To: design office. From: sales, after the visit to a pump factory.

The customer moves castings and finished pumps between a conveyor and two test stands. Two people lift them all day, and he wants them off that job. He needs a four-axis SCARA robot arm. We expect to sell 400 a year.

**Work**
- 22 kg with gripper, 1000 mm reach, 400 mm vertical stroke at 1000 mm/s.
- Stations lie up to 120° either side of straight ahead, and as near as 320 mm to the column's axis.
- Repeatability ±0.03 mm.
- The tool turns a full turn each way, with bursts of 20 N·m.
- The lowest pick is 100 mm below the pedestal's top.

**Fits to**
- Pedestal: 300 mm square top, four M12 threads on a 200 mm square.
- Grippers clamp on a round end, 25 mm h7 with a flat, 25 mm long. They need a 16 mm hole through it for hoses.
- Gripper supply on the arm: two 6 mm and two 4 mm air tubes, 15 signal wires.
- Controller cabinet, already chosen: four 200 V axes, 3 kW together, with a size 10B heavy-duty plug.

**Limits**
- A duct runs 1150 mm above the pedestal.
- 70 kg at most, for the hall's small hoist.
- Dry hall, some dust, no washing down.

**Safety**
- On a power cut the load stays up, yet a fitter can lower it by hand.
- If the controller loses an axis, the arm must still end its swing mechanically, and full drive torque must not damage what ends it.

**Money and shop**
Build cost should stay under 8,000 dollars. We are a machine builder with our own machining and two fitters. Our foundry pours aluminium in sand only, and a metal die for large castings is out of reach.

---

**1. What the load does to the joints**

22 kg weighs 216 N. At full reach it tilts the shoulder by 216 N·m, and the arm's own weight adds about 224, so 440 N·m at rest. The lift drive is worse. At its 2400 N peak the shoulder sees 224 + 2400 × 1.0 = 2620 N·m, and the elbow 61 + 2400 × 0.55 = 1380 N·m. Tilt, not torque, picks the joint bearings.

**2. Links and angles**

Links of 450 and 550 mm give 1000 mm. The stops stand at ±140° and ±152°, and the controller halts 2° earlier. With the elbow at 150° the tool comes in to √(450² + 550² − 2·450·550·cos 30°) = 276 mm. Behind the base the outer arm could strike the conduit, and the lowered shaft the plug. So past 120° of elbow the controller holds the shoulder within 55° on the same side, and a guard backs it up. Stations 120° round need 50° at most there. Straight behind the base the tool comes no nearer than 507 mm.

**3. Shoulder and elbow drives**

A belt at the shoulder would have to pull 570 N·m / 0.0825 m = 6.9 kN on a pulley as wide as the joint. A 20 mm belt carries 1.15 kN. I take bought cycloidal reducers, 81:1, whose own angular contact bearings carry the arm.

| Joint | Motor | Rated torque | Momentary tilt allowed / needed |
|---|---|---|---|
| Shoulder | 1000 W | 3.18 × 81 × 0.75 = 193, set at 190 N·m | 3320 / 2620 N·m |
| Elbow | 600 W | 1.91 × 81 × 0.75 = 116, set at 114 N·m | 1568 / 1380 N·m |

The elbow motor with its encoder is 115 mm long and the inner arm 80 mm high, so that motor stands in the outer arm. Neither joint has a brake, since gravity doesn't turn a vertical axis.

**4. One shaft that lifts and turns**

A separate lift screw beside a plain quill needs 404 mm of travel plus a 55 mm nut. It would stand about 460 mm above the frame, where the cover now ends at 260. I use a 25 mm ball screw spline instead. One nut lifts it, the other turns it, and its 18 mm bore takes the hoses.

- Length: 258 mm between the stop faces + 404 travel + 12 bumpers + 40 collars + 29 tool end + 2 = 745 mm.
- Lift: 600 W, 2:1 belt, 25 mm lead. 1.91 × 2 × 0.85 × 2π / 0.025 = 816 N rated, three times that at peak. The belt pulls 360 N of 440 allowed. A bearing above the motor's pulley takes 220 N of this.
- Roll: 400 W, 10:1 gearhead and 1.5:1 belt. 1.27 × 15 × 0.9 = 17 N·m rated. The drive limits the peak to 770 N of belt pull, or 35 N·m.
- Both motors have brakes. With only the lift braked, 236 N on a 25 mm lead would still push the shaft round with 0.9 N·m, and could let it sink. A button on the arm releases both, on the controller's 24 V. A power cut takes that away, so a hand battery is delivered with the robot and hangs on its charger by the cabinet: two 12 V blocks of 1.2 Ah, fused, on a size 10B plug. With the controller switched off, the fitter hooks it on in place of the controller's plug, and it feeds the button. The brakes draw 2 × 0.3 = 0.6 A, or 0.01 Ah for each minute of lowering, so half its charge is plenty. Battery and charger aren't in the parts list yet. Unplugged, the drives can't short the windings, so the battery's plug bridges those of lift and roll, to slow the sinking load.

The 2.7 kg roll drive stands 130 mm from the elbow's axis. At the nose it would be 550 mm away, with 18 times the inertia about the elbow. Its long belt passes either side of the lift motor.

**5. Structure, as the foundry and the money allow**

- Base and outer arm frame: A356 sand castings with draft and 3 mm of machining stock. The frame is an open tray with a 7 mm floor. A 3 mm lid closes it to a box between nut tower and roll drive, against twist.
- Inner arm: the same section from end to end, so it is a 6063 extrusion, 626 mm long, with two webs and 13 mm decks. It saves a third large pattern, and 400 arms use only 250 m a year.
- Cover: moulded PC-ABS, 3 mm. Its mould is a dear tool. A vacuum-formed sheet would thin out over 260 mm of depth and need every opening trimmed.
- Brackets and panels are laser-cut sheet. The joint rings, motor flanges and spline housing are turned 6061. Neither needs a mould.

**6. Ending a swing**

A buffered striker on each moving link meets one of two posts on the link below.

- Shoulder: 570 N·m / 0.103 m = 5.5 kN on an 18 mm pin, 23 mm from the arm. 5500 × 23 / 573 mm³ = 220 MPa.
- Elbow: 340 / 0.1 = 3.4 kN on a 12 mm pin. 3400 × 21.5 / 170 mm³ = 430 MPa.

The pins are 42CrMo4 at 38 HRC, which yields near 1000 MPa, so it stands this and bends before it snaps. In a crash at full speed they do bend, and are renewed.

Behind the base these stops come too late. With the shoulder at its end, the outer arm would meet the conduit at 137° of elbow, 15° before its own stop. So a guard on the back of the conduit tower holds two more buffered strikers, which meet the frame's rim at 124°. What they bear:

- Elbow on its stop, shoulder driving: 570 N·m / 0.257 m = 2.2 kN.
- Shoulder on its stop, elbow driving: 340 / 0.255 = 1.3 kN.
- Shoulder pushing the elbow's drive back through its reducer: 5.73 × 81 / 0.75 = 620 N·m, and 620 / 0.255 = 2.4 kN.

The guard's 14 mm leg then sees 2400 × 84 / 2940 mm³ = 69 MPa, which 6061-T6 bears easily, as it yields at about 240. The arm's nose reaches 89 mm round the shaft, so the strikers also keep the lowered shaft's collar 13 mm off the plug. The inner arm passes the guard 28 mm away.

**7. Thirteen lines past two joints**

The input gears fill the reducers' axes. Hollow reducers would cost more, so the harness goes over the top in a 40 mm conduit with a swivel at each end. Its crown is at 907 mm with the arm straight ahead. It rises as the shoulder turns, but the conduit is too short to reach the duct: some 1040 mm lie between fittings that end 362 and 776 mm up, so even folded double it reaches (1040 + 362 + 776) / 2 + 20 = 1110 mm. Screwed clamps in the base and under the user panel grip the harness, so twist spreads over about 1.4 m instead of working at the plugs.

**8. How the pieces are made**

- Sand cast, then milled: base, frame, nut tower. The frame's three seats are cut in one set-up, so that its axes stay parallel.
- Extruded, sawn, milled: inner arm. Its underside is faced with the shoulder seat, and it lies on that face for the elbow seat.
- Turned: joint rings, turret ring, motor flanges, spline housing, nut pulleys, collars, strikers of elbow and guard, pins. The pins are also tempered and ground.
- Milled from solid: stop bridge, lift support, shoulder stops, conduit guard.
- Laser cut, some bent: plates, panels, brackets, clamp rings, pulley flanges, rim band.
- Moulded: cover, end caps. Cut from sheet or tube: bumpers, buffers. Etched and fitted: two small circuit boards.
- Bought: motors, reducers, gearhead, ball screw spline, belts and their motor pulleys, connectors, conduit fittings, cables.

**9. Order of assembly and service**

1. Bolt the shoulder drive into the base through its ring. Fit the stops, clamp the harness, close the rear, and screw the guard on above it.
2. Bolt the inner arm on through a steel clamp ring, and grease the joint.
3. Build the elbow drive into the frame and bolt both to the inner arm from below.
4. Fit spline nut, roll drive and lid, then tower, shaft, lift drive and stop bridge. Slide the motors to tension the belts.
5. Thread cover and rim band on the conduit. Then fit user panel, harness, cover and collars. Set both large joints to zero with a 6 mm pin.

Each large motor comes off by four screws, with its gear. The shoulder's leaves through the base's floor, so the robot must first be lifted off its pedestal. The lift belt passes over the shaft's end once the upper collar, stop bridge, upper pulley flange and belt support are off. The roll belt needs shaft, tower, lift drive and lid out, which is the price of endless belts.

**10. Against the brief**

| Target | Verdict |
|---|---|
| 22 kg, 1000 mm | Met, but with the shaft low only at reduced swing speed |
| 400 mm stroke | Met, 404 mm between bumpers |
| 1000 mm/s | To be tested: 4800 rpm at the motor, 5200 with fast roll |
| 120° each side | Met, 138° |
| 320 mm | Met, 276 mm |
| ±0.03 mm | To be tested |
| Full turn each way | Met, 360° each way |
| 20 N·m bursts | Met, 17 rated and 35 peak |
| 100 mm below pedestal top | Met, 112 mm |
| Pedestal | Met, foot 254 × 244 mm, 14 mm holes on 200 mm. The column overhangs the top by 76 mm at the rear, 20 mm up |
| Tool end | Met as drawn: 29 mm free, 18 mm bore, a flat, and 24.985 mm across, inside h7. The shaft's order must state bore, flat and fit |
| Air, signals, 10B plug | Met: two 6 mm and two 4 mm tubes, 15 poles, size 10B. Whether the plug's contacts match the cabinet's must be asked of its maker |
| 200 V, 3 kW | Met, 2.6 kW |
| 1150 mm headroom | Met, 1035 mm at the upper stop, and 1110 at most for the conduit. Hoses from the shaft's top must bend within the 115 mm left |
| 70 kg | To be weighed: estimates run from 55 to 63 kg |
| Dry hall, some dust | Dry: met. Dust: to be tested, as the shaft is bare and the turret open |
| Load held, lowered by hand | Holding: brakes fitted, to be tested. Lowering: in a power cut the hand battery feeds the button, which frees both brakes; whether 22 kg then sinks slowly enough to be guided by hand is to be tested |
| Mechanical end of swing | Met at full drive torque, by the stops and, behind the base, by the guard. A full-speed crash is to be tested, as the arm passes the conduit tower with only 9 mm to spare, and an elbow thrown past 155° can bring the arm's nose to the conduit before the guard. The sums predict both: the elbow's pin gives up to 7°, to 159°, and the shoulder's 3.5°, some 9 mm at the tower. So this stays open, and before the test both pins must be made to stop the arm in less travel |
| 8,000 dollars | Not costed. Sand castings, the extrusion and sheet parts serve it |

Weak spots:
- The slim shaft. At the shoulder's full 273°/s, or 4.76 rad/s, the load pulls outward with 22 × 4.76² × 1.0 = 500 N. At the bottom of the stroke that acts 470 mm below the spline nut, 235 N·m, and bends the shaft about 6 mm. A load whose centre hangs below the tool end adds to both. With the elbow at full speed too, the pull is near 1.4 kN, so the controller must slow both joints as the shaft goes down. The speed allowed at each height is still to be worked out, from the shaft's bending and the spline nut's rated moment.
- The frame's thick screw lugs rely on risers for sound metal. The first casting must be sectioned.

design.py (build123d, millimetres) builds the pieces and their assembly, and ends with product, the parts list, where each made piece names the folder of its shop programs. Its other words: bodies: what moves as one, the first standing still; joins: how the copies of a body hold; joints: a tree, each at 0 in the pose drawn; stops: copies that meet at the end of a range; couples: gears, screws, belts and cables; cables: drawn only; order: each copy with the way it comes from, and how far; show: about six seconds of the product at work; stands: false if it is held, hung or bolted down; mounted: what a wall, door or bench holds; yearly: how many are made in a year; spec: the ratings, loads, sizes and flows of such a product; drives: what moves each axis; tools: tool points with their payload; unit: two parts of one bought reducer or screw. Part 1 of 4:

FILE: design.py
"""Four-axis SCARA robot: 1000 mm reach, 400 mm stroke, 22 kg payload."""

from collections import namedtuple
from functools import cache
from math import acos, asin, atan2, cos, degrees, hypot, pi, radians, sin, sqrt, tan

from build123d import *


# ---------------------------------------------------------------- axes
INNER_LINK, OUTER_LINK = 450, 550
SHOULDER_RANGE, ELBOW_RANGE, ROLL_RANGE = 140, 152, 360  # shoulder and elbow to their stops; the controller slows each in time to stand 2 degrees short
# The work envelope is cut out behind the base: with the elbow past 120 degrees the controller holds the shoulder within 55 on the same side,
# so that the outer arm stays off the conduit and the shaft off the connector. If it fails, the conduit's guard stops the arm
GLAND_RANGE, SWIVEL_RANGE = 125, 175  # of the conduit's two ends
STROKE, OVERTRAVEL = 400, 2  # the bumpers stand that far beyond each end
REDUCER_RATIO, GEARHEAD_RATIO, LEAD = 81, 10, 25
FIT, PLAY, LEAD_IN = 0.03, 0.06, 0.5  # off a spigot, off a journal; chamfer on both
PILOT_GAP, KEY_GAP, FLUSH_HEAD_D = 0.15, 0.3, 6.72  # round a pilot in sheet; over a key; ISO 10642 M3
TIGHT, SLIP, REAMED = -0.02, 0.03, 0.2  # on a hole that holds a dowel, on one that slides over it; what the drill leaves for the reamer
SLOT_PLAY = 0.5  # beside a pilot a dowel only clocks: it lies in a radial slot, with this much room at each end
PITCH = {3: 0.5, 4: 0.7, 5: 0.8, 6: 1, 8: 1.25, 10: 1.5, 12: 1.75}
CLEAR = {3: 3.4, 4: 4.5, 5: 5.5, 6: 6.6, 8: 9, 10: 11}
STOCK, DRAFT, POCKET_DRAFT = 3, 1, 2  # on the sand castings
SHEET, THIN_SHEET, PANEL_T, BEND_R = 3, 2, 4, 3  # the panels hold M4 threads


def polar(radius, angle):
    return radius * cos(radians(angle)), radius * sin(radians(angle))


def circle_of(diameter, count, start=0):
    return [polar(diameter / 2, start + 360 * k / count) for k in range(count)]


def both_sides(*spots):
    return [(x, side * y) for x, y in spots for side in (-1, 1)]


def grid(dx, dy, x=0, y=0):
    return [(x + i * dx / 2, y + j * dy / 2) for i in (-1, 1) for j in (-1, 1)]


# ---------------------------------------------------------------- base: origin on the shoulder axis, on the floor
FOOT_FRONT, FOOT_REAR, FOOT_W, FOOT_H, FOOT_R, FOOT_BLEND = -122, 132, 244, 23, 20, 2
FOOT_HOLES, FOOT_HOLE_D, PAD_H, PAD_R = grid(200, 200), 14, 20, 18
DOWEL_HOLES, DOWEL_D, DOWEL_MOUTH = both_sides((0, 107)), 8, 12
RELIEF_W, RELIEF_H = 160, 5
COLUMN_R, COLUMN_TAPER, BASE_REAR, BLEND = 91, 4, 226, 3.5
DECK_Z, DECK_SLOPE = 229, 8
CHIMNEY_X, CHIMNEY_R, CHIMNEY_FLARE, CHIMNEY_Z, CHIMNEY_EDGE = 189, 37, 6, 313, 4
CHIMNEY_NOSE, CHIMNEY_CORNER = 29, 20  # its front is pared, so that the arm at its stop stays 9 mm off
EYE_HOLES, EYE_SEAT_D, EYE_SEAT_Z = both_sides((161, 54)), 24, 249.5  # for eye bolts DIN 580 M8, whose ring clears the rim
BASE_WALL, BASE_FLOOR, REAR_WALL, CHIMNEY_ROOF = 8, 29, 12, 12
SEAT_Z, SEAT_LEDGE, MOTOR_WELL_D, SKIRT_Z, SKIRT_GAP = 199, 24, 124, 214, 0.5
FLOOR_HOLE_D, BOTTOM_PLATE_D, BOTTOM_HOLES = 124, 152, circle_of(138, 4, 45)
WINDOW_W, WINDOW_Z0, WINDOW_Z1, WINDOW_R = 96, 35, 226, 11
STOP_PAD_W, STOP_PAD_Z = 40, 198  # solid metal under each stop, from the reducer's ledge to the flank
BASE_CLAMP_X, BASE_CLAMP_Z, CLAMP_RIB = 170, 205, (10, 76)  # the harness clamp faces the rear window, on a rib under the deck
CHIMNEY_MOUTH = (182, 240, 26, 17, 14)  # flared where the harness enters: x, z, lower and upper radius, height
BASE_EARTH = (CHIMNEY_X, 0)  # in the floor, where a driver reaches it down the chimney

# The conduit's guard: a solid angle on the chimney's rear face, with two buffered strikers like the elbow's. Its top stays just under the outer arm
GUARD_W, GUARD_T, GUARD_REACH, GUARD_HEAD, GUARD_Z0, GUARD_TOP, GUARD_BLEND = 90, 14, 56, 20, 262, 383, 6
GUARD_POSTS, GUARD_SCREWS = both_sides((262, 25)), grid(56, 28, 0, 286)  # the posts from above; the screws seen from behind

# Rear panel, seen from behind: across (the robot's y) and height.
REAR_PANEL_W, REAR_PANEL_Z0, REAR_PANEL_Z1 = 126, 24, 238
REAR_SCREWS = [(y, z) for y in (-56, 56) for z in (42, 131, 220)]
HAN_AT, HAN_W, HAN_BODY, HAN_FLANGE, HAN_DEPTH, HAN_HOOD = (-24, 80), 43, 73, 93, 29, 60
HAN_HOLES, HAN_CUTOUT = grid(32, 83), (35, 60)  # heavy-duty connector, size 10B
REAR_AIR = [(4, (28, 52)), (6, (28, 76)), (6, (28, 100)), (4, (28, 124))]
REAR_DSUB, REAR_STUD, EARTH_SCREW = (28, 166), (28, 208), (2, 137)
BATTERY_BOARD_AT, BATTERY_BOARD, BATTERY_BOARD_HOLES = (-17, 184), (46, 76), grid(37, 67)
BOARD_T, STANDOFF, STANDOFF_D, CELL_AT = 1.6, 10, 4.2, (-5, 0)
LUG_T, LOCK_WASHER_T = 0.8, 0.5  # the toothed washer lies under each earth lug and bites the metal


# ---------------------------------------------------------------- shoulder and elbow drives
class Reducer(namedtuple("Reducer", "flange_d flange_h body_d length pilot_d output_d seal bolt bolt_circle output_circle")):
    """A cycloidal reducer with two angular contact bearings. Origin in the middle of its input face, +z toward its output."""

    bolts = property(lambda size: circle_of(size.bolt_circle, 16, 11.25))
    flange_screws = property(lambda size: circle_of(size.bolt_circle, 2))
    dowel = property(lambda size: (0, -size.bolt_circle / 2))
    output_bolts = property(lambda size: circle_of(size.output_circle, 8, 22.5))
    output_dowel = property(lambda size: (0, size.output_circle / 2))


# With 22 kg at full reach the shoulder is tilted by 440 N m at rest, 1020 at the lift's rated force and 2620 at its peak; the elbow by 180, 500 and 1380.
SIZE_42 = Reducer(159, 16, 135, 62, 126, 118, 131, 6, 147, 84)  # bears a tilt of 1660 N m, and 3320 for a moment
SIZE_25 = Reducer(133, 10, 113, 60, 104, 94, 109, 5, 123, 68)  # 784 and 1568 N m
REDUCER_PILOT, OUTPUT_PROUD, OUTPUT_THREAD, OUTPUT_SEAL, SEAL_CORD, SEAL_GROOVE = 4, 6, 17, 34, 2, (2.8, 1.5)
FLANGE_T, FLANGE_BOSS_D, MOTOR_SEAT, MOTOR_THREAD = 16, 110, 22, 11.5  # the motor's threads are blind, so that no grease passes
ELBOW_FLANGE_D, M4_COUNTERBORE = 138, (8, 4.5)
# New grease goes in by a nipple at a reducer's lower end, and drives the old through the gearing and out at a plug at its upper end. One port of each pair is in the
# motor's flange, the other on the axis in the inner arm. The shoulder's nipple stands out of the base's far side; the elbow's lies behind the access cover
NIPPLE_THREAD, NIPPLE_STUB, NIPPLE_HEX, NIPPLE_ACCESS_D = 6, 5.5, (7, 12), 11  # DIN 71412 A, with a taper thread that seals itself
OUTLET_THREAD, OUTLET_PITCH, OUTLET_STUB, OUTLET_HEAD = 8, 1, 8, (12, 4)  # a flanged plug with a captive seal under its head
PORT_THREAD, INLET_Z, INLET_R, INLET_D, ELBOW_OUTLET = 10, -9.5, 52, 4, (0, 47.5)
MOTOR_SEAL_CORD, MOTOR_SEAL_GROOVE = 1.5, (2.1, 1.15)
HUB_D, HUB_Z0, HUB_Z1, PINION_D, PINION_Z = 32, -16, 18.5, 22, 34  # the input gear passes the flange's bore, so a motor comes off by its four screws
CASE_DOWEL, OUTPUT_DOWEL, DOWEL_SEAT = (5, 50), (6, 16), 8  # across, long; how deep each is pressed in
CLAMP_RING_W, CLAMP_RING_T = 18, 6  # steel under the heads of the output screws
RING_DOWEL_D = 5.2  # the shoulder ring's bore centres it, so its dowel has room; the zero is calibrated once it is screwed down
ZERO_PIN_D, ZERO_PIN_R, ZERO_PIN_CLEAR = 6, 73, 6.5  # a pin through the inner arm into a joint's ring sets that joint to zero

# Servo motors: origin in the middle of the flange face, shaft toward +z, sockets toward +x.
Frame = namedtuple("Frame", "side pilot_d bolt bolts flange shaft_d key")
FRAME_80 = Frame(80, 70, 6, circle_of(90, 4, 45), 10, 19, 6)
FRAME_60 = Frame(60, 50, 5, circle_of(70, 4, 45), 8, 14, 5)
Motor = namedtuple("Motor", "frame length brake shoulder shaft angled", defaults=[False])
SHOULDER_MOTOR = Motor(FRAME_80, 124, 0, MOTOR_SEAT + HUB_Z0, MOTOR_SEAT + HUB_Z1 - 0.5)
ELBOW_MOTOR = SHOULDER_MOTOR._replace(length=89, angled=True)  # its sockets turn up, since the roll drive stands before them
ROLL_MOTOR = Motor(FRAME_60, 80, 32, 4, 30)
LIFT_MOTOR = ROLL_MOTOR._replace(length=96)
MOTOR_PILOT, ENCODER_L, SOCKET_BACK, SOCKET_H, PLUG_IN = 3, 26, 14, 10, 8
KNEE_OUT, KNEE_UP, KNEE_SPLAY = 16, 12, 15  # an angled socket: from the motor's flat to its axis, along that to its plug, and how far it is turned aside
Socket = namedtuple("Socket", "thread y nut_d plug_l")
POWER_SOCKET, ENCODER_SOCKET = Socket(17, -8.5, 21, 50), Socket(12, 11, 15, 45)  # round connectors M17 x 1 and M12 x 1: neither takes the other's plug
KEY_L, KEY_START, KEY_PROUD = 20, 3, {5: 2, 6: 2.5}  # parallel keys to DIN 6885

SHOULDER_RING_D, SHOULDER_RING_Z, RING_TROUGH = 165, 266, (159, 12)
ELBOW_RING_D, ELBOW_RING_H, ELBOW_RING_THREAD = 160, 31, 14
BASE_THREAD, BOTTOM_THREAD, TOP_PLATE_THREAD, CAP_THREAD, FRAME_THREAD, RIM_THREAD, TOWER_THREAD = 17, 10, 6.5, 11, 15, 8, 9.5  # depths
REDUCER_Z, SEAT_D = SEAT_Z + FLANGE_T, SIZE_42.flange_d + 0.1  # the motor's flange slides into the base
RING_Z = REDUCER_Z + SIZE_42.flange_h

# Stops: a buffered striker under the moving link meets one of two posts on the link below, at the end of the range. The shoulder's posts are solid lugs,
# let into the base; its striker and the elbow's posts are tough pins through both decks of the inner arm. They bear the drives' peak torque unharmed.
# In a crash at full speed with 22 kg a pin bends without breaking, and is renewed. The elbow's takes 130 J at 14 kN, within 7 degrees.
# The shoulder's takes 150 J at 41 kN, within 3.5 degrees; the rest swings the outer arm on against its own drive
Stop = namedtuple("Stop", "radius width length")
SHOULDER_STOP, ELBOW_STOP, ELBOW_STOP_SUNK = Stop(103, 20, 30), Stop(100, 12, 100), 72.5
LUG_TOP, LUG_R, STOP_BOLT, STOP_BORE, PIN_EDGE, PULL_THREAD = 255, 4, 10, 10.5, 1, (6, 12)
STRIKER_D, STRIKER_H, STRIKER_FOOT, STRIKER_SUNK, STRIKER_BOLT, STRIKER_BORE = 18, 11, (32, 4), 2, 12, 12.5
STRIKER_PIN_L, STRIKER_PIN_OUT = 105, 28
STRIKER_PIN_D, STRIKER_PIN_LEAD = 18.03, (0.5, 2)  # it hangs by its press fit alone, also in a warm arm; the lead, wide and long, doesn't shave the bores
BUFFER_D, BUFFER_BORE, BUFFER_L = 26, 17.6, 20

LUG_ANGLE = 180 - SHOULDER_RANGE - degrees(asin((SHOULDER_STOP.width + BUFFER_D) / 2 / SHOULDER_STOP.radius))
PIN_ANGLE = 180 - ELBOW_RANGE - 2 * degrees(asin((ELBOW_STOP.width + BUFFER_D) / 4 / ELBOW_STOP.radius))
SHOULDER_STOPS, LUG_FLOOR = both_sides(polar(SHOULDER_STOP.radius, LUG_ANGLE)), LUG_TOP - SHOULDER_STOP.length
LUG_SEATS = [Rot(0, 0, side * LUG_ANGLE) * Pos(SHOULDER_STOP.radius, 0, LUG_FLOOR) for side in (-1, 1)]
ELBOW_STOPS = [(x - INNER_LINK, y) for x, y in both_sides(polar(ELBOW_STOP.radius, PIN_ANGLE))]

# ---------------------------------------------------------------- inner arm: origin on the shoulder axis, at half height
BEAM_Z, BEAM_W, BEAM_H, BEAM_BULGE, BEAM_R = 313, 160, 80, 3, 5
BEAM_FRONT, BEAM_REAR = -533, 93
TOP_PLATE_W, TOP_PLATE_T, TOP_PLATE_HOLES = 148, 2.5, both_sides((-73, 34), (87, 66))
REBATE_W = TOP_PLATE_W + 1
TAG_HOLES, TAG_HOLE_D = [(-77, -16), (-69, -16)], 2.5
SHOULDER_ZERO, ELBOW_ZERO = (-ZERO_PIN_R, 0), (-INNER_LINK - ZERO_PIN_R, 0)
FRONT_PLATE_HOLES, PLATE_GAP = both_sides((-480, 62)), 0.5  # the plates part under the elbow ring, so that the long one comes off
BEAM_DECK, BEAM_SKIN, BEAM_SIDE, WEB_Y, WEB_T, CORNER_BLOCK = 13, 7, 5, 54, 5, 13
BEAM_STOCK = 1.5  # on the extrusion's underside, which is milled flat as the datum of both seats
ACCESS_COVER_D, ACCESS_HOLES = 118, circle_of(103, 4, 45)
CAP_EDGE, CAP_CROWN, CAP_BEVEL, CAP_HOLES, CAP_COUNTERBORE, CAP_WALL = 12, 22, 5, grid(145, 65), 8, 2.5

# ---------------------------------------------------------------- outer arm: origin on the shaft axis, at the frame's underside
ARM_Z, FRAME_H = 388, 58
NOSE_R, CREASE_X, CREASE_Y, TAIL_X, TAIL_Y, TAIL_R = 89, 418, 99, 630, 93, 50
RIM_W, BAND_W, BAND_T, RIM_SCREW_X, RIM_SCREW_TAIL_Y = 10, 9, 6, (0, 140, 280, CREASE_X - 2, 542), 32
RIM_SLOT = (6.5, 4)  # the two screws at the crease place the cover; it shrinks and grows past the others in slots
COVER_H, COVER_DRAFT, COVER_WALL = 318, 3.7, 3
ROOF_H, ROOF_SLOPE, BROW_X, BROW_SLOPE, BROW_R = 204, 9.4, 392, 50, 60
NOSE_BEVEL, SADDLE_BEVEL, TOP_BEVEL = (12, 30), (10, 10), (7, 7)  # wide, deep
TURRET_R, TURRET_H, TURRET_DRAFT, TURRET_HOLE, TURRET_RING_H, TURRET_SKIRT = 38, 257, 3, 65, 10, 40
PANEL_FRONT, PANEL_INSET, PANEL_LAP, PANEL_HOLES = 423, 37, 5, both_sides((431, 54), (580, 48))
PANEL_AIR = [(4, (449, -37.5)), (6, (449, -12.5)), (6, (449, 12.5)), (4, (449, 37.5))]
LAMP_AT, BUTTON_AT, SWIVEL_AT = (491, -16), (481, 7), (555, 0)
PANEL_DSUB = (467, 33)  # behind the air fittings, where the conduit's swivel passes clear of a plug
AIR_THREAD, AIR_INSIDE, LAMP_THREAD, BUTTON_THREAD = {4: 12, 6: 14}, 17, 16, 12  # all of 1 mm pitch
DSUB_SHELL, DSUB_CUTOUT, DSUB_HOLES = (10.7, 27.5), (12, 29), both_sides((0, 16.65))  # D-sub to IEC 60807, shell size A
PANEL_H = COVER_H - COVER_WALL

# Conduit and its fittings
CONDUIT_D, GLAND_D, GLAND_THREAD, GLAND_BORE, GLAND_H, GLAND_COLLAR, GLAND_STUB = 40, 56, 36, 31, 49, 19, 12
SWIVEL_H, SWIVEL_KNEE, SWIVEL_ANGLE, SWIVEL_BEND_R = 24, 38, 45, 34
ARCH = [(203, 560, 0), (175, 721, 20), (72, 843, 59), (-109, 887, 91), (-261, 860, 109)]  # x, z, lean from upright

# The harness in the conduit: diameter, and its place from the conduit's middle as radius and angle
BUNDLE = {
    "elbow power": (6.5, 11.5, 252), "elbow encoder": (5, 11.5, 144), "lift power": (6.5, 11.5, 216), "lift encoder": (5, 11.5, 288),
    "roll power": (6.5, 11.5, 180), "roll encoder": (5, 4, 270), "brakes": (4.5, 4, 150), "user wires": (6, 11.5, 108), "earth": (3, 4, 30),
    **{f"air {k}": (tube, 11.5, 36 * k - 36) for k, (tube, _) in enumerate(PANEL_AIR)},
}
TIE_W, TIE_T = 4.8, 1.4
# The harness is gripped both ways by a screwed clamp round a lipped grommet, once in the base and once under the swivel. Between them it lies greased
# and 20 mm slack, so that a joint's twist spreads over 1.4 m
CLAMP_HALF, CLAMP_BORE, CLAMP_GAP, CLAMP_HOLES, CLAMP_COUNTERBORE = (71, 30, 29), 38, 1, [(-26, 0), (26, 0)], (11, 8)  # DIN 3015-1, group 5
GROMMET_SQUEEZE, GROMMET_LIP, GROMMET_SPREAD = 1.5, 2, 1.2  # the cables lie that much further apart in it than in the conduit
CLAMP_AXIS = CLAMP_HALF[2] + CLAMP_GAP / 2  # from the face that it is screwed to
ARM_CLAMP_X, ARM_CLAMP_H, HANGER_W, HANGER_FOOT_W, HANGER_STUDS = 559, 239, 36, 66, [(-10, 45), (10, 45)]

# Shaft unit: a 25 mm ball screw spline; each nut turns in its own flanged bearing.
SHAFT_D, SHAFT_BORE, SHAFT_L, SHAFT_H = 25, 18, 745, -101
SHAFT_FLAT, GROOVE_R, GROOVE_DEPTH = (6, 18, 1.2), 2, 0.7  # the flat: from the end, long, deep
Collar = namedtuple("Collar", "d height screw_y seat mouth")
UPPER_COLLAR, LOWER_COLLAR = Collar(50, 622, 19.5, 8, 2.5), Collar(45, -72, 17.5, 6, LEAD_IN)
COLLAR_T, COLLAR_SLIT, COLLAR_COUNTERBORE, BUMPER_D, BUMPER_BORE, BUMPER_T = 20, 1.5, 9, 48, 26, 6
BOSS_D, BOSS_H = 66, 43
LIFT_TOP = -BOSS_H - LOWER_COLLAR.height - COLLAR_T - BUMPER_T
LIFT_BOTTOM = LIFT_TOP - STROKE - 2 * OVERTRAVEL
NUT_D, SPLINE_NUT_L, SCREW_NUT_L, NUT_HOLES = 43.5, 67, 55, circle_of(36, 4)
BEARING_D, BEARING_L, BEARING_FLANGE, BEARING_HOLES = 56, 16, (72, 6), circle_of(64, 6, 30)

# Everything under the cover
FRAME_FLOOR, FRAME_SEAT, RIB_T, RIB_H, RIB_X, LUG_W, STRIKER_BOSS = 7, 8, 6, 24, (230, 300), 18, (36, 22)
LID_SCREW_X, LID_INSET, LID_SCREW_INSET, LID_OPENING = (90, *RIB_X, 370), 15.5, 23, (74, 68, 6)
HOUSING_FLANGE, HOUSING_HOLES, HOUSING_THREAD = (94, 12), circle_of(83, 3, 60), 7.5
TOWER_FOOT, TOWER_SPIGOT, TOWER_H, TOWER_ROOF, TOWER_WALL, TOWER_TAPER = (146, 12), (112, 3), 98, 18, 7, 4
LOCKING_BUSH, BUSH_SCREWS = (26, 17), circle_of(20, 4, 45)  # across, long; it grips shaft and pulley with 50 N m, against 23 at peak
TOWER_ANGLES, TOWER_BOLT_R, TOWER_SPOT_D = (-140, -75, 75, 140), 65, 12
BRIDGE_D, BRIDGE_BORE, BRIDGE_SPAN, BRIDGE_CEILING, BRIDGE_RELIEF = 68, 30, 74, 35, (48, 5)
BRIDGE_HOLES, BRIDGE_LEG_R, BRIDGE_LEG_H, BRIDGE_SCREW_SEAT = both_sides((0, 44)), 7, 41, 32
Tooth = namedtuple("Tooth", "pitch pitch_line depth root_r tip_r flank back")  # a pulley's groove to ISO 13050, and the belt's back
HTD_5M, HTD_8M = Tooth(5, 0.57, 2.16, 1.6, 0.48, 6, 1.7), Tooth(8, 0.69, 3.6, 2.63, 0.95, 7, 2.4)
Belt = namedtuple("Belt", "tooth length width motor_teeth nut_teeth")
LIFT_BELT = Belt(HTD_5M, 450, 15, 20, 40)  # pulls 360 N at peak, of 440 allowed
ROLL_BELT = Belt(HTD_8M, 1080, 20, 24, 36)  # 770 N of 1150
BELT_PLAY, PULLEY_FLANGE_T, PULLEY_SEAT, PULLEY_TOP, PULLEY_BORE, PULLEY_DISH_D = 1, 2, 3, 19, 26, 74
ROLL_PULLEY_H, LIFT_PULLEY_H = 32, 168
# A bearing 6805 on the lift motor's pulley takes 220 N of the belt's pull, and leaves the motor's own 140 of the 245 that it bears.
SUPPORT_BEARING, SUPPORT_RACES, HUB_COLLAR, HUB_TIGHT = (25, 37, 7), (28.8, 29.2), (28, 1), 0.01
SUPPORT_D, SUPPORT_SPAN, SUPPORT_LEG_R, SUPPORT_H, SUPPORT_HOLES = 50, 48, 8, 31, both_sides((0, 37))
GEARHEAD_L, GEARHEAD_PILOT, GEARHEAD_SHOULDER, GEARHEAD_SHAFT, GEARHEAD_HOLES = 62, 40, 11, 37, circle_of(52, 4)
MOUNT_L, MOUNT_SLOT, LIFT_BRACKET_W, LIFT_FOOT_Y, ROLL_PLATE_T, ROLL_FOOT_Y = 70, 11.5, 96, 66, 6, 70
MOUNT_PITCH, FOOT_EDGE = 40, 9
BRACKET_X, BRACKET_W, BRACKET_Y, BRACKET_FOOT_Y, BRACKET_STUD_Y, BRACKET_LIP_Y = 496, 60, 53, 71, 40, 32
BRACKET_STUD_X, BRACKET_NOTCH = (-7, 22), (15, 10)  # the lip is cut back for the user socket
BRAKE_BOARD_H, BRAKE_BOARD, BRAKE_BOARD_HOLES, BRACKET_EARTH_H, TIE_H, TIE_PITCH = 160, (56, 60), grid(46, 50), 108, 60, 15


def pitch_r(belt, teeth):
    return teeth * belt.tooth.pitch / (2 * pi)


def belt_centres(belt):
    """From the nut to its motor, for a belt of stock length."""
    half = (belt.length - (belt.nut_teeth + belt.motor_teeth) * belt.tooth.pitch / 2) / 4
    return half + sqrt(half**2 - pitch_r(belt, belt.nut_teeth - belt.motor_teeth) ** 2 / 2)


def arm_side(x):
    """Half the width of the outer arm's rim."""
    if x <= CREASE_X:
        return NOSE_R + (CREASE_Y - NOSE_R) * x / CREASE_X
    return CREASE_Y + (TAIL_Y - CREASE_Y) * (x - CREASE_X) / (TAIL_X - CREASE_X)


LIFT_X, ROLL_X = belt_centres(LIFT_BELT), belt_centres(ROLL_BELT)
LIFT_MOTOR_H = LIFT_PULLEY_H - LIFT_MOTOR.shoulder
SPLINE_BEARING_H, SCREW_BEARING_H = FRAME_SEAT + HOUSING_FLANGE[1], FRAME_H + TOWER_H
BRIDGE_H = UPPER_COLLAR.height + LIFT_BOTTOM - BUMPER_T - SCREW_BEARING_H
TOWER_HOLES = [polar(TOWER_BOLT_R, angle) for angle in TOWER_ANGLES]
LIFT_FEET = grid(MOUNT_PITCH, 2 * LIFT_FOOT_Y, LIFT_X)
ROLL_FEET = grid(MOUNT_PITCH, 2 * ROLL_FOOT_Y, ROLL_X)
BRACKET_FEET = grid(MOUNT_PITCH, 2 * BRACKET_FOOT_Y, BRACKET_X)
LID_HOLES = both_sides(*[(x, arm_side(x) - LID_SCREW_INSET) for x in LID_SCREW_X])
PANEL_STUDS = [*[(BRACKET_X + side * x, side * BRACKET_STUD_Y) for side in (1, -1) for x in BRACKET_STUD_X], *[(ARM_CLAMP_X + x, y) for x, y in HANGER_STUDS]]
RIM_HOLES = [(RIM_W / 2 - NOSE_R, 0), *both_sides(*[(x, arm_side(x) - RIM_W / 2) for x in RIM_SCREW_X], (TAIL_X - RIM_W / 2, RIM_SCREW_TAIL_Y))]
ELBOW_BOLTS, ELBOW_DOWEL = [(OUTER_LINK + x, y) for x, y in SIZE_25.bolts], (OUTER_LINK, SIZE_25.dowel[1])
ARM_STOP = (OUTER_LINK - ELBOW_STOP.radius, 0)
ELBOW_OUTPUT_Z = ARM_Z + FRAME_SEAT + SIZE_25.flange_h - SIZE_25.length - BEAM_Z  # in the inner arm
SHOULDER_OUTPUT_Z = REDUCER_Z + SIZE_42.length - BEAM_Z

# ---------------------------------------------------------------- features
UP, DOWN = (Align.CENTER, Align.CENTER, Align.MIN), (Align.CENTER, Align.CENTER, Align.MAX)


def slope(angle):
    return tan(radians(angle))


def lift(spots, z):
    return [(x, y, z) for x, y in spots]


def chamfered(points):
    """A run of (r, z); a third number puts a chamfer of that size on the corner. It starts and ends on a face."""
    out = []
    for k, (r, z, *size) in enumerate(points):
        if not size:
            out.append((r, z))
            continue
        for r1, z1, *_ in (points[k - 1], points[k + 1]):
            step = size[0] / hypot(r1 - r, z1 - z)
            out.append((r + (r1 - r) * step, z + (z1 - z) * step))
    return out


def outlines(outside, inside):
    """Outer and inner contour of a turned piece, both with z rising and with their chamfers."""
    return chamfered([inside[0][:2], *outside, inside[-1][:2]])[1:-1], chamfered([outside[0][:2], *inside, outside[-1][:2]])[1:-1]


def half_section(outside, inside=None):
    outer, inner = outlines(outside, inside or [(0, outside[0][1]), (0, outside[-1][1])])
    return Face(Wire.make_polygon([(r, 0, z) for r, z in outer + inner[::-1]]))


def plain(d, z0, z1, edge=LEAD_IN):
    return [(d / 2, z0, edge), (d / 2, z1, edge)]


class Bore(BasePartObject):
    """A flat-bottomed hole, down from the location, with a lead-in if asked."""

    def __init__(self, d, depth, mouth=0):
        top = [(d / 2, -mouth), (d / 2 + mouth, 0)] if mouth else [(d / 2, 0)]
        super().__init__(Solid.revolve(half_section([(d / 2, -depth), *top]), 360, Axis.Z), mode=Mode.SUBTRACT)


class TappedHole(BasePartObject):
    """A blind thread, down from the location; its drill goes three pitches deeper."""

    def __init__(self, d, depth):
        core, floor = (d - PITCH[d]) / 2, -depth - 3 * PITCH[d]
        points = [(0, 0, floor - core * slope(20)), (core, 0, floor), (core, 0, -depth), (d / 2, 0, -depth), (d / 2, 0, 0), (0, 0, 0)]
        super().__init__(Solid.revolve(Face(Wire.make_polygon(points)), 360, Axis.Z), mode=Mode.SUBTRACT)


class DrilledHole(BasePartObject):
    """A blind hole, down from the location, that ends in the drill's point."""

    def __init__(self, d, depth):
        points = [(0, 0, -depth - d / 2 * slope(20)), (d / 2, 0, -depth), (d / 2, 0, 0), (0, 0, 0)]
        super().__init__(Solid.revolve(Face(Wire.make_polygon(points)), 360, Axis.Z), mode=Mode.SUBTRACT)


class ReamedHole(BasePartObject):
    """A blind seat for a dowel, down from the location; its drill goes 1 mm deeper."""

    def __init__(self, d, depth):
        core, floor = (round(d) - REAMED) / 2, -depth - 1
        points = [(0, 0, floor - core * slope(20)), (core, 0, floor), (core, 0, -depth), (d / 2, 0, -depth), (d / 2, 0, 0), (0, 0, 0)]
        super().__init__(Solid.revolve(Face(Wire.make_polygon(points)), 360, Axis.Z), mode=Mode.SUBTRACT)


def dowel_slot(d):
    """It lies along y, as the dowels do from their joints' axes."""
    with BuildSketch() as slot:
        SlotCenterToCenter(2 * SLOT_PLAY, d + SLIP, rotation=90)
    return slot.sketch


def at_height(shape, z):
    """The edges that lie wholly at that height."""
    return shape.edges().filter_by(lambda e: abs(e.bounding_box().min.Z - z) < 1e-3 and abs(e.bounding_box().max.Z - z) < 1e-3)


# ---------------------------------------------------------------- base
DECK = Plane((0, 0, DECK_Z), x_dir=(1, 0, slope(DECK_SLOPE)), z_dir=(-slope(DECK_SLOPE), 0, 1))
REAR_FACE = Plane.YZ.offset(BASE_REAR)
RIB_FACE = Plane((BASE_CLAMP_X - CLAMP_AXIS, 0, BASE_CLAMP_Z), x_dir=(0, 1, 0), z_dir=(1, 0, 0))
FACING_FAR = Rot(-90, 0, 0)


def keyhole(x, radius, rear, flare, z):
    """A round front about x, whose sides run back to rear and spread by the angle flare."""
    px, py = polar(radius, 90 + flare)
    end = py + (rear - x - px) * slope(flare)
    with BuildSketch(Plane.XY.offset(z)) as plan:
        with BuildLine():
            ThreePointArc((x + px, py), (x - radius, 0), (x + px, -py))
            Polyline((x + px, -py), (rear, -end), (rear, end), (x + px, py))
        make_face()
    return plan.sketch


def chimney_plan(grow, rear):
    """The chimney at its foot, that much larger than at its top: a round nose, cheeks that lie as the arm does at its stops, and flared flanks."""
    flanks = keyhole(CHIMNEY_X - CHIMNEY_R, CHIMNEY_R * (1 - sin(radians(CHIMNEY_FLARE))) + grow, rear, CHIMNEY_FLARE, 0)
    with BuildSketch() as plan:
        add(keyhole(CHIMNEY_X, CHIMNEY_NOSE + grow, rear, 180 - SHOULDER_RANGE, 0))
        add(flanks, mode=Mode.INTERSECT)
        fillet(plan.vertices().group_by(Axis.X)[-2], CHIMNEY_CORNER + grow)
    return plan.sketch.moved(Pos(0, 0, DECK_Z))


@cache
def base_casting():
    """The base's outside as cast, with stock on the rails, the front edge, the rear face and the chimney."""
    rear = BASE_REAR + 40
    with BuildSketch(Plane.XY.offset(PAD_H)) as foot:
        with Locations((FOOT_REAR, 0)):
            RectangleRounded(FOOT_REAR - FOOT_FRONT + 2, FOOT_W, FOOT_R, align=(Align.MAX, Align.CENTER))
    with BuildPart() as part:
        extrude(keyhole(0, COLUMN_R, rear, -COLUMN_TAPER, PAD_H), CHIMNEY_Z, dir=(0, 0, 1), taper=DRAFT)
        split(bisect_by=DECK, keep=Keep.BOTTOM)
        fillet(part.faces().sort_by(Axis.Z)[-1].edges(), BLEND)
        extrude(chimney_plan((CHIMNEY_Z - DECK_Z) * slope(DRAFT), rear - 20), CHIMNEY_Z + STOCK - DECK_Z, dir=(0, 0, 1), taper=DRAFT)
        deck = part.faces().filter_by(DECK).sort_by(SortBy.AREA)[-1]
        fillet(deck.inner_wires()[0].edges(), BLEND)
        chamfer(part.faces().sort_by(Axis.Z)[-1].edges(), CHIMNEY_EDGE + STOCK)
        split(bisect_by=REAR_FACE.offset(STOCK / 2), keep=Keep.BOTTOM)
        extrude(foot.sketch, FOOT_H - PAD_H, taper=DRAFT)
        extrude(foot.sketch, -PAD_H - STOCK, taper=DRAFT)
        root = at_height(part.part, FOOT_H).filter_by(lambda e: abs(e.center().Y) < COLUMN_R + 1 and FOOT_FRONT + 1 < e.center().X < FOOT_REAR - 1)
        fillet(root, BLEND)
        with BuildSketch(Plane.XY.offset(PAD_H)):  # bolt pads, open to the corners
            with Locations(*[(x + 20 * x / abs(x), y + 20 * y / abs(y)) for x, y in FOOT_HOLES]):
                RectangleRounded(2 * (20 + PAD_R), 2 * (20 + PAD_R), PAD_R)
            add(keyhole(0, COLUMN_R + BLEND + 0.5, rear, -COLUMN_TAPER, 0), mode=Mode.SUBTRACT)
        extrude(amount=FOOT_H - PAD_H, mode=Mode.SUBTRACT)
        fillet(at_height(part.part, FOOT_H).filter_by(Axis.X).filter_by(lambda e: abs(e.center().Y) > FOOT_W / 2 - 1), FOOT_BLEND)
        with BuildSketch(Plane.YZ):
            with Locations((0, -STOCK)):
                Trapezoid(RELIEF_W + 2 * STOCK, RELIEF_H + STOCK, 70, align=(Align.CENTER, Align.MIN))
        extrude(amount=FOOT_REAR + 1, both=True, mode=Mode.SUBTRACT)
    return part.part


@cache
def base_room():
    """The sand core: the room for motor and harness, open to the floor, the reducer seat and the rear."""
    with BuildPart() as part:
        extrude(keyhole(0, COLUMN_R - BASE_WALL, BASE_REAR - REAR_WALL + 4, -COLUMN_TAPER, BASE_FLOOR), DECK_Z + 20, dir=(0, 0, 1), taper=DRAFT)
        split(bisect_by=DECK.offset(-BASE_WALL), keep=Keep.BOTTOM)
        fillet(part.edges().filter_by(lambda e: e.center().X > 0 or e.center().Z < BASE_FLOOR + 1).filter_by(lambda e: e.center().X > 20 or e.length > 250), BLEND + 1)
        with Locations((CHIMNEY_X + 1, 0, DECK_Z)):
            Cone(CHIMNEY_NOSE - BASE_WALL + 3, CHIMNEY_NOSE - BASE_WALL + 1.5, CHIMNEY_Z - CHIMNEY_ROOF - DECK_Z, align=UP)
        with Locations((0, 0, SEAT_Z - SEAT_LEDGE)):
            Cylinder(COLUMN_R - 1, 100, align=UP, mode=Mode.SUBTRACT)
        with Locations((CHIMNEY_MOUTH[0], 0, CHIMNEY_MOUTH[1])):
            Cone(*CHIMNEY_MOUTH[2:], align=UP)
        with Locations(*lift(EYE_HOLES, DECK_Z - 5)):
            Cone(12, 14, 50, align=UP, mode=Mode.SUBTRACT)
        with BuildSketch(Plane.XY.offset(STOP_PAD_Z)):
            with Locations(*[(x, y + STOP_PAD_W / 2 * y / abs(y)) for x, y in SHOULDER_STOPS]):
                SlotCenterToCenter(STOP_PAD_W, STOP_PAD_W, rotation=90)
        extrude(amount=LUG_TOP - STOP_PAD_Z, mode=Mode.SUBTRACT)
        with BuildSketch(RIB_FACE):
            with Locations((0, -CLAMP_HALF[1] / 2)):
                RectangleRounded(CLAMP_RIB[1], 3 * CLAMP_HALF[1], BLEND, align=(Align.CENTER, Align.MIN))
        extrude(amount=-CLAMP_RIB[0], mode=Mode.SUBTRACT)
        with Locations((0, 0, RELIEF_H)):
            Cylinder(FLOOR_HOLE_D / 2, BASE_FLOOR, align=UP)
            Cone(FLOOR_HOLE_D / 2 - 3, FLOOR_HOLE_D / 2, 40, align=DOWN)
        with Locations((0, 0, SEAT_Z - SEAT_LEDGE - 1)):
            Cylinder(MOTOR_WELL_D / 2, SEAT_LEDGE + 10, align=UP)
        with Locations((0, 0, SEAT_Z + STOCK)):
            Cone(SIZE_42.flange_d / 2 - STOCK, SIZE_42.flange_d / 2 - 2 * STOCK, 80, align=UP)
        with BuildSketch(REAR_FACE.offset(STOCK)):
            with Locations((0, (WINDOW_Z0 + WINDOW_Z1) / 2)):
                RectangleRounded(WINDOW_W, WINDOW_Z1 - WINDOW_Z0, WINDOW_R)
        extrude(amount=-REAR_WALL - 3 * STOCK)
    return part.part


def lug_plan(less=0):
    with BuildSketch() as plan:
        RectangleRounded(SHOULDER_STOP.width - less, SHOULDER_STOP.width - less, LUG_R)
    return plan.sketch


def make_base():
    with BuildPart() as part:
        add(base_casting())
        add(base_room(), mode=Mode.SUBTRACT)
        Box(600, 400, CHIMNEY_Z, align=UP, mode=Mode.INTERSECT)
        split(bisect_by=REAR_FACE, keep=Keep.BOTTOM)
        split(bisect_by=Plane.YZ.offset(FOOT_FRONT))  # the reference edge for setting the robot up
        with Locations(*lift(FOOT_HOLES, PAD_H)):
            Bore(FOOT_HOLE_D, PAD_H)
        with Locations(*lift(DOWEL_HOLES, FOOT_H)):
            CounterSinkHole(DOWEL_D / 2, DOWEL_MOUTH / 2, FOOT_H, counter_sink_angle=90)
        with Locations((0, 0, SHOULDER_RING_Z)):
            Bore(SHOULDER_RING_D + 2 * SKIRT_GAP, SHOULDER_RING_Z - SKIRT_Z)
        with Locations((0, 0, SKIRT_Z)):
            Bore(SEAT_D, SKIRT_Z - SEAT_Z, LEAD_IN)
        with Locations(*lift(SIZE_42.bolts, SEAT_Z)):
            TappedHole(SIZE_42.bolt, BASE_THREAD)
        with Locations((*SIZE_42.dowel, SEAT_Z)):
            ReamedHole(CASE_DOWEL[0] + TIGHT, DOWEL_SEAT)
        for seat in LUG_SEATS:
            extrude(seat * lug_plan(), SHOULDER_STOP.length, mode=Mode.SUBTRACT)
        with Locations(*LUG_SEATS):
            TappedHole(STOP_BOLT, BASE_THREAD)
        with Locations(*lift(EYE_HOLES, EYE_SEAT_Z)):  # for the lifting eyes
            Cylinder(EYE_SEAT_D / 2, 12, align=UP, mode=Mode.SUBTRACT)
            TappedHole(8, BASE_THREAD)
        with Locations((CHIMNEY_X, 0, CHIMNEY_Z)):
            Bore(GLAND_THREAD, CHIMNEY_ROOF + 1)
        with Locations(*[Pos(x, y, RELIEF_H) * Rot(180, 0, 0) for x, y in BOTTOM_HOLES]):
            TappedHole(4, BOTTOM_THREAD)
        with Locations((*BASE_EARTH, BASE_FLOOR)):
            Bore(4, BASE_FLOOR - PAD_H)
        with Locations(*[REAR_FACE.location * Pos(y, z) for y, z in REAR_SCREWS]):
            Bore(4, REAR_WALL + 1)
        with Locations(*[REAR_FACE.location * Pos(*spot) for spot in GUARD_SCREWS]):
            TappedHole(8, BASE_THREAD)
        with Locations(*[RIB_FACE.location * Pos(*spot) for spot in CLAMP_HOLES]):
            Bore(6, CLAMP_RIB[0])
        with Locations(Pos(0, COLUMN_R, REDUCER_Z + INLET_Z) * FACING_FAR):  # for the shoulder's grease nipple
            Bore(NIPPLE_ACCESS_D, COLUMN_R - SEAT_D / 2 + 1)
    return part.part


def make_conduit_guard():
    """Stops the outer arm behind the base, before it strikes the conduit or its shaft the plug."""
    corner = (Align.MIN, Align.CENTER, Align.MAX)
    with BuildPart() as part:
        with Locations((BASE_REAR, 0, GUARD_TOP)):
            Box(GUARD_T, GUARD_W, GUARD_TOP - GUARD_Z0, align=corner)
            Box(GUARD_REACH, GUARD_W, GUARD_HEAD, align=corner)
        fillet(part.edges().filter_by(Axis.Y).sort_by_distance((BASE_REAR + GUARD_T, 0, GUARD_TOP - GUARD_HEAD))[0], GUARD_BLEND)
        with Locations(*lift(GUARD_POSTS, GUARD_TOP)):
            Bore(STRIKER_FOOT[0], STRIKER_SUNK)
            Bore(STRIKER_BOLT, GUARD_HEAD)
        with Locations(*[REAR_FACE.offset(GUARD_T).location * Pos(*spot) for spot in GUARD_SCREWS]):
            Bore(CLEAR[8], GUARD_T)
    return part.part


def make_bottom_plate():
    with BuildPart() as part:
        with BuildSketch():
            Circle(BOTTOM_PLATE_D / 2)
            with Locations(*BOTTOM_HOLES):
                Circle(CLEAR[4] / 2, mode=Mode.SUBTRACT)
        extrude(amount=THIN_SHEET)
    return part.part


def moved(spots, by):
    return [(x + by[0], y + by[1]) for x, y in spots]


# Holes of the panels: (x, y, diameter, pitch); a pitch of 0 is a reamed seat for a self-clinching part.
REAR_PANEL_DRILLED = [
    *[(x, y, AIR_THREAD[tube], 1) for tube, (x, y) in REAR_AIR],
    *[(x, y, 4, PITCH[4]) for x, y in [*moved(HAN_HOLES, HAN_AT), EARTH_SCREW]],
    *[(x, y, 3, PITCH[3]) for x, y in moved(DSUB_HOLES, REAR_DSUB)],
    *[(x, y, STANDOFF_D, 0) for x, y in moved(BATTERY_BOARD_HOLES, BATTERY_BOARD_AT)],
    (*REAR_STUD, 4, 0),
]
USER_PANEL_DRILLED = [
    *[(x, y, AIR_THREAD[tube], 1) for tube, (x, y) in PANEL_AIR],
    (*LAMP_AT, LAMP_THREAD, 1),
    (*BUTTON_AT, BUTTON_THREAD, 1),
    *[(x, y, 4, PITCH[4]) for x, y in PANEL_HOLES],
    *[(x, y, 3, PITCH[3]) for x, y in moved(DSUB_HOLES, PANEL_DSUB)],
    *[(x, y, 4, 0) for x, y in PANEL_STUDS],
]


def d_shape(high, long, corner=2.5):
    """A D-sub's outline, that size over its rounded corners; it lies along y."""
    with BuildSketch() as outline:
        Trapezoid(long + 2 * corner * (slope(50) - 1), high, 80, rotation=90)
        fillet(outline.vertices(), corner)
    return outline.sketch


def rear_panel_blank():
    with BuildSketch() as blank:
        with Locations((0, (REAR_PANEL_Z0 + REAR_PANEL_Z1) / 2)):
            RectangleRounded(REAR_PANEL_W, REAR_PANEL_Z1 - REAR_PANEL_Z0, 6)
        with Locations(*REAR_SCREWS):
            Circle(CLEAR[4] / 2, mode=Mode.SUBTRACT)
        with Locations(HAN_AT):
            RectangleRounded(*HAN_CUTOUT, 2, mode=Mode.SUBTRACT)
        add(Pos(*REAR_DSUB) * d_shape(*DSUB_CUTOUT), mode=Mode.SUBTRACT)
    return blank.sketch


def make_rear_panel():
    with BuildPart() as part:
        extrude(rear_panel_blank(), PANEL_T)
        for x, y, d, _ in REAR_PANEL_DRILLED:
            with Locations((x, y, PANEL_T)):
                Bore(d, PANEL_T)
    return part.part


def board(size, spots, pegs=()):
    with BuildPart() as part:
        with BuildSketch():
            Rectangle(*size)
            with Locations(*spots):
                Circle(3.2 / 2, mode=Mode.SUBTRACT)
            for peg in pegs:
                with Locations(peg):
                    Circle(2.6 / 2, mode=Mode.SUBTRACT)
        extrude(amount=BOARD_T)
    return part.part


def make_battery_board():
    return board(BATTERY_BOARD, BATTERY_BOARD_HOLES, moved([(-6, -23.2), (6, 23.2)], CELL_AT))  # pegs of the AA holder


def make_brake_board():
    return board(BRAKE_BOARD, BRAKE_BOARD_HOLES)


# ---------------------------------------------------------------- turned pieces of the two large joints
def flange_profile(reducer, rim_d):
    step, pilot, (wide, deep) = -REDUCER_PILOT - 1, FRAME_80.pilot_d / 2, MOTOR_SEAL_GROOVE
    outside = [(FLANGE_BOSS_D / 2, -MOTOR_SEAT, LEAD_IN), (FLANGE_BOSS_D / 2, -FLANGE_T), *plain(rim_d - FIT, -FLANGE_T, 0)]
    inside = [(pilot + wide, -MOTOR_SEAT), (pilot + wide, deep - MOTOR_SEAT), (pilot, deep - MOTOR_SEAT, 0.3), (pilot, step), (reducer.pilot_d / 2, step), (reducer.pilot_d / 2, 0, LEAD_IN)]
    return outside, inside


def from_below(spots, z):
    return [Pos(x, y, z) * Rot(180, 0, 0) for x, y in spots]


def motor_flange(reducer, rim_d):
    """Two screws of its own keep it on the reducer."""
    with BuildPart() as part:
        revolve(half_section(*flange_profile(reducer, rim_d)), Axis.Z)
        with Locations(*reducer.bolts):
            Bore(CLEAR[reducer.bolt], FLANGE_T)
        with Locations(reducer.dowel):
            Bore(CLEAR[CASE_DOWEL[0]], FLANGE_T)
        with Locations(*from_below(reducer.flange_screws, -FLANGE_T)):
            Bore(CLEAR[4], FLANGE_T)
            Bore(*M4_COUNTERBORE)
        with Locations(*from_below(FRAME_80.bolts, -MOTOR_SEAT)):
            TappedHole(FRAME_80.bolt, MOTOR_THREAD)
    return part.part


def make_shoulder_flange():
    """The grease inlet runs in from its rim, and up into the reducer."""
    rim, core = SIZE_42.flange_d / 2, NIPPLE_THREAD - PITCH[NIPPLE_THREAD]
    with BuildPart() as part:
        add(motor_flange(SIZE_42, SIZE_42.flange_d))
        with Locations(Pos(0, rim, INLET_Z) * FACING_FAR):
            Bore(NIPPLE_THREAD, PORT_THREAD)
            DrilledHole(core, rim - INLET_R + core)
        with Locations((0, INLET_R)):
            DrilledHole(INLET_D, -INLET_Z)
    return part.part


def make_elbow_flange():
    """The grease outlet stands on its top, beside the motor."""
    with BuildPart() as part:
        add(motor_flange(SIZE_25, ELBOW_FLANGE_D))
        with Locations(*from_below([ELBOW_OUTLET], -MOTOR_SEAT)):
            Bore(OUTLET_THREAD, PORT_THREAD)
            Bore(OUTLET_THREAD - OUTLET_PITCH, MOTOR_SEAT)
    return part.part


RING_TOP, RING_SKIRT = SHOULDER_RING_Z - RING_Z, SKIRT_Z + SKIRT_GAP - RING_Z
SKIRT_BORE, RING_FLOOR = SIZE_42.flange_d + SKIRT_GAP, RING_TOP - RING_TROUGH[1]
SHOULDER_RING = (
    [(SHOULDER_RING_D / 2, RING_SKIRT, LEAD_IN), (SHOULDER_RING_D / 2, RING_TOP, 1)],
    [(SKIRT_BORE / 2, RING_SKIRT, LEAD_IN), (SKIRT_BORE / 2, 0), *plain(SIZE_42.body_d, 0, RING_FLOOR), (RING_TROUGH[0] / 2, RING_FLOOR), (RING_TROUGH[0] / 2, RING_TOP, LEAD_IN)],
)
ELBOW_RING = [(ELBOW_RING_D / 2, -ELBOW_RING_H, 1), (ELBOW_RING_D / 2, 0, LEAD_IN)], plain(SIZE_25.body_d, -ELBOW_RING_H, 0)
RING_SLOT_DEPTH = CASE_DOWEL[1] - FLANGE_T - SIZE_25.flange_h - FRAME_SEAT + 1
BUFFER_SEAT = STRIKER_FOOT[1] - STRIKER_SUNK
STRIKER = (
    [*plain(STRIKER_FOOT[0] - FIT, -STRIKER_SUNK, BUFFER_SEAT), (STRIKER_D / 2, BUFFER_SEAT), (STRIKER_D / 2, STRIKER_H, 0.3)],
    [(STRIKER_BORE / 2, -STRIKER_SUNK), (STRIKER_BORE / 2, STRIKER_H)],
)


def turned(profile):
    with BuildPart() as part:
        revolve(half_section(*profile), Axis.Z)
    return part.part


def make_shoulder_ring():
    with BuildPart() as part:
        revolve(half_section(*SHOULDER_RING), Axis.Z)
        with Locations(*lift(SIZE_42.bolts, RING_FLOOR)):
            Bore(CLEAR[SIZE_42.bolt], RING_FLOOR)
        with Locations((*SIZE_42.dowel, RING_FLOOR)):
            Bore(RING_DOWEL_D, RING_FLOOR)
        with Locations((*SHOULDER_ZERO, RING_FLOOR)):
            Bore(ZERO_PIN_D, RING_FLOOR)
    return part.part


def make_elbow_ring():
    with BuildPart() as part:
        revolve(half_section(*ELBOW_RING), Axis.Z)
        with Locations(*SIZE_25.bolts):
            TappedHole(SIZE_25.bolt, ELBOW_RING_THREAD)
        extrude(Pos(*SIZE_25.dowel) * dowel_slot(CASE_DOWEL[0]), -RING_SLOT_DEPTH, mode=Mode.SUBTRACT)
        with Locations((-ZERO_PIN_R, 0)):
            Bore(ZERO_PIN_D, ELBOW_RING_H)
    return part.part


def make_shoulder_stop():
    """A solid lug; its pocket in the base takes the blow, and its screw keeps it from tipping."""
    with BuildPart() as part:
        extrude(lug_plan(PLAY), SHOULDER_STOP.length)
        chamfer(at_height(part.part, 0) + at_height(part.part, SHOULDER_STOP.length), LEAD_IN)
        with Locations((0, 0, SHOULDER_STOP.length)):
            Bore(STOP_BORE, SHOULDER_STOP.length)
    return part.part


def make_shoulder_striker():
    """Tempered to 38 HRC, so that it bends and doesn't snap; it is driven out from above."""
    r, (wide, long) = STRIKER_PIN_D / 2, STRIKER_PIN_LEAD
    return turned(([(r - wide, 0), (r, long), (r, STRIKER_PIN_L - long), (r - wide, STRIKER_PIN_L)],))

def make_elbow_stop():
    """Tempered as the shoulder's striker, with the thread in its top that it is drawn out by."""
    with BuildPart() as part:
        revolve(half_section(plain(ELBOW_STOP.width, 0, ELBOW_STOP.length, PIN_EDGE)), Axis.Z)
        with Locations((0, 0, ELBOW_STOP.length)):
            TappedHole(*PULL_THREAD)
    return part.part


def make_striker():
    """The elbow's and the guard's. Its foot is sunk, so that the screw takes no shear; the screw's head carries its post on."""
    return turned(STRIKER)


def make_stop_buffer():
    """A polyurethane sleeve, stretched over the striker."""
    return tube_piece(BUFFER_D, BUFFER_BORE, BUFFER_L)


def clamp_ring_blank(reducer):
    with BuildSketch() as blank:
        Circle((reducer.output_circle + CLAMP_RING_W) / 2)
        Circle((reducer.output_circle - CLAMP_RING_W) / 2, mode=Mode.SUBTRACT)
    return blank.sketch


def clamp_ring(reducer):
    """Spreads the load of the output screws on the inner arm's aluminium."""
    with BuildPart() as part:
        extrude(clamp_ring_blank(reducer), CLAMP_RING_T)
        with Locations(*lift(reducer.output_bolts, CLAMP_RING_T)):
            Bore(CLEAR[10], CLAMP_RING_T)
    return part.part


def make_shoulder_clamp_ring():
    return clamp_ring(SIZE_42)


def make_elbow_clamp_ring():
    return clamp_ring(SIZE_25)


# ---------------------------------------------------------------- inner arm
def beam_outline(inset=0):
    """The beam's outside: flat above and below, with a soft ridge along each flank."""
    w, h = BEAM_W / 2 - inset, BEAM_H / 2 - inset
    with BuildSketch() as outline:
        Polygon((w, -h), (w + BEAM_BULGE, 0), (w, h), (-w, h), (-w - BEAM_BULGE, 0), (-w, -h), align=None)
        fillet(outline.vertices().filter_by(lambda v: abs(v.Y) < 1), BEAM_H - inset)
        fillet(outline.vertices().filter_by(lambda v: abs(v.Y) > h - 1), BEAM_R - inset)
    return outline.sketch


def beam_section():
    """The extrusion, with two webs and solid corners for the cap screws; the rebate for the top plate is milled."""
    top, bottom, w = BEAM_H / 2 - TOP_PLATE_T, -BEAM_H / 2, BEAM_W / 2
    inner, outer, block = WEB_Y + WEB_T, w - BEAM_SIDE + 1, w - CORNER_BLOCK - 6
    with BuildSketch() as cell:
        z0, z1, z2, z3 = bottom + BEAM_SKIN, bottom + CORNER_BLOCK, BEAM_H / 2 - CORNER_BLOCK, top - BEAM_SKIN
        Polygon((inner, z0), (block + 6, z0), (block + 6, z1), (outer, z1), (outer + BEAM_BULGE - 1, 0), (outer, z2), (inner, z2), align=None)
        fillet(cell.vertices(), 2.5)
    with BuildSketch() as section:
        add(beam_outline())
        with Locations((0, BEAM_H / 2)):
            Rectangle(REBATE_W, 2 * TOP_PLATE_T, mode=Mode.SUBTRACT)
        with Locations((0, (top + bottom) / 2)):
            RectangleRounded(2 * WEB_Y, top - bottom - 2 * BEAM_DECK, 3, mode=Mode.SUBTRACT)
        add([cell.sketch, cell.sketch.mirror(Plane.YZ)], mode=Mode.SUBTRACT)
    return section.sketch


def hand_hole(reducer):
    """The clamp ring and its screws go in through it."""
    return reducer.output_circle + CLAMP_RING_W + 2


def make_inner_arm():
    top, bottom, shoulder, elbow, deck = BEAM_H / 2 - TOP_PLATE_T, -BEAM_H / 2, (0, 0), (-INNER_LINK, 0), BEAM_DECK + 1
    over, under = lambda spots: [Pos(x, y, top) for x, y in spots], lambda spots: from_below(spots, bottom)
    joints = [(SIZE_42, shoulder, SHOULDER_ZERO, SHOULDER_OUTPUT_Z - bottom, OUTLET_THREAD, under, over), (SIZE_25, elbow, ELBOW_ZERO, top - ELBOW_OUTPUT_Z, NIPPLE_THREAD, over, under)]
    with BuildPart() as part:
        extrude(Plane.YZ.offset(BEAM_FRONT) * beam_section(), BEAM_REAR - BEAM_FRONT, dir=(1, 0, 0))
        for reducer, axis, zero, seat, grease_port, near, far in joints:
            with Locations(*near([axis])):
                Bore(reducer.output_d, seat, LEAD_IN)
                Bore(grease_port, deck)
            with Locations(*near(moved(reducer.output_bolts, axis))):
                Bore(CLEAR[10], deck)
            extrude(near(moved([reducer.output_dowel], axis))[0] * dowel_slot(OUTPUT_DOWEL[0]), -deck, mode=Mode.SUBTRACT)
            with Locations(*near([zero])):
                Bore(ZERO_PIN_D, deck)
            with Locations(*far([zero])):
                Bore(ZERO_PIN_CLEAR, deck)
            with Locations(*far([axis])):
                Bore(hand_hole(reducer), deck)
        with Locations(*under([(-SHOULDER_STOP.radius, 0)])):
            Bore(STRIKER_D + TIGHT, BEAM_H)
        with Locations(*over(ELBOW_STOPS)):
            ReamedHole(ELBOW_STOP.width + TIGHT, ELBOW_STOP_SUNK)
        with Locations(*lift(TOP_PLATE_HOLES + FRONT_PLATE_HOLES, top)):
            TappedHole(3, TOP_PLATE_THREAD)
        with Locations(*under(moved(ACCESS_HOLES, elbow))):
            Bore(4, BEAM_DECK + 1)
        for x, way in ((BEAM_FRONT, -90), (BEAM_REAR, 90)):
            with Locations(*[Pos(x, y, z) * Rot(0, way, 0) for y, z in CAP_HOLES]):
                TappedHole(4, CAP_THREAD)
    return part.part


def plate_outline(end):
    """A plate in the beam's rebate, from the elbow to that end, notched for the reducer."""
    with BuildSketch() as outline:
        with Locations(((end - INNER_LINK) / 2, 0)):
            Rectangle(abs(end + INNER_LINK) - 2 * PLATE_GAP, TOP_PLATE_W)
        with Locations((-INNER_LINK, 0)):
            Circle(SIZE_25.body_d / 2 + 2, mode=Mode.SUBTRACT)
        fillet(outline.vertices().filter_by(lambda v: abs(v.Y) > 1), 2)
    return outline.sketch


def top_plate_blank():
    with BuildSketch() as blank:
        add(plate_outline(BEAM_REAR))
        for x, y in ELBOW_STOPS:  # slotted toward the elbow, so that it slides off the stops for a grease change
            with Locations(((x - INNER_LINK) / 2, y)):
                SlotCenterToCenter(x + INNER_LINK, ELBOW_STOP.width + 1, mode=Mode.SUBTRACT)
        with Locations(SHOULDER_ZERO):
            Circle(ZERO_PIN_CLEAR / 2, mode=Mode.SUBTRACT)
        with Locations(*TAG_HOLES):
            Circle(TAG_HOLE_D / 2, mode=Mode.SUBTRACT)
    return blank.sketch


def front_plate_blank():
    with BuildSketch() as blank:
        add(plate_outline(BEAM_FRONT))
        with Locations(ELBOW_ZERO):
            Circle(ZERO_PIN_CLEAR / 2, mode=Mode.SUBTRACT)
    return blank.sketch


def flush_plate(blank, holes):
    with BuildPart() as part:
        extrude(blank, TOP_PLATE_T, dir=(0, 0, 1))
        with Locations(*lift(holes, TOP_PLATE_T)):
            CounterSinkHole(CLEAR[3] / 2, FLUSH_HEAD_D / 2, counter_sink_angle=90)
    return part.part


def make_top_plate():
    return flush_plate(top_plate_blank(), TOP_PLATE_HOLES)


def make_front_plate():
    return flush_plate(front_plate_blank(), FRONT_PLATE_HOLES)


def make_access_cover():
    with BuildPart() as part:
        with BuildSketch():
            Circle(ACCESS_COVER_D / 2)
            with Locations(*ACCESS_HOLES):
                Circle(CLEAR[4] / 2, mode=Mode.SUBTRACT)
        extrude(amount=THIN_SHEET)
    return part.part
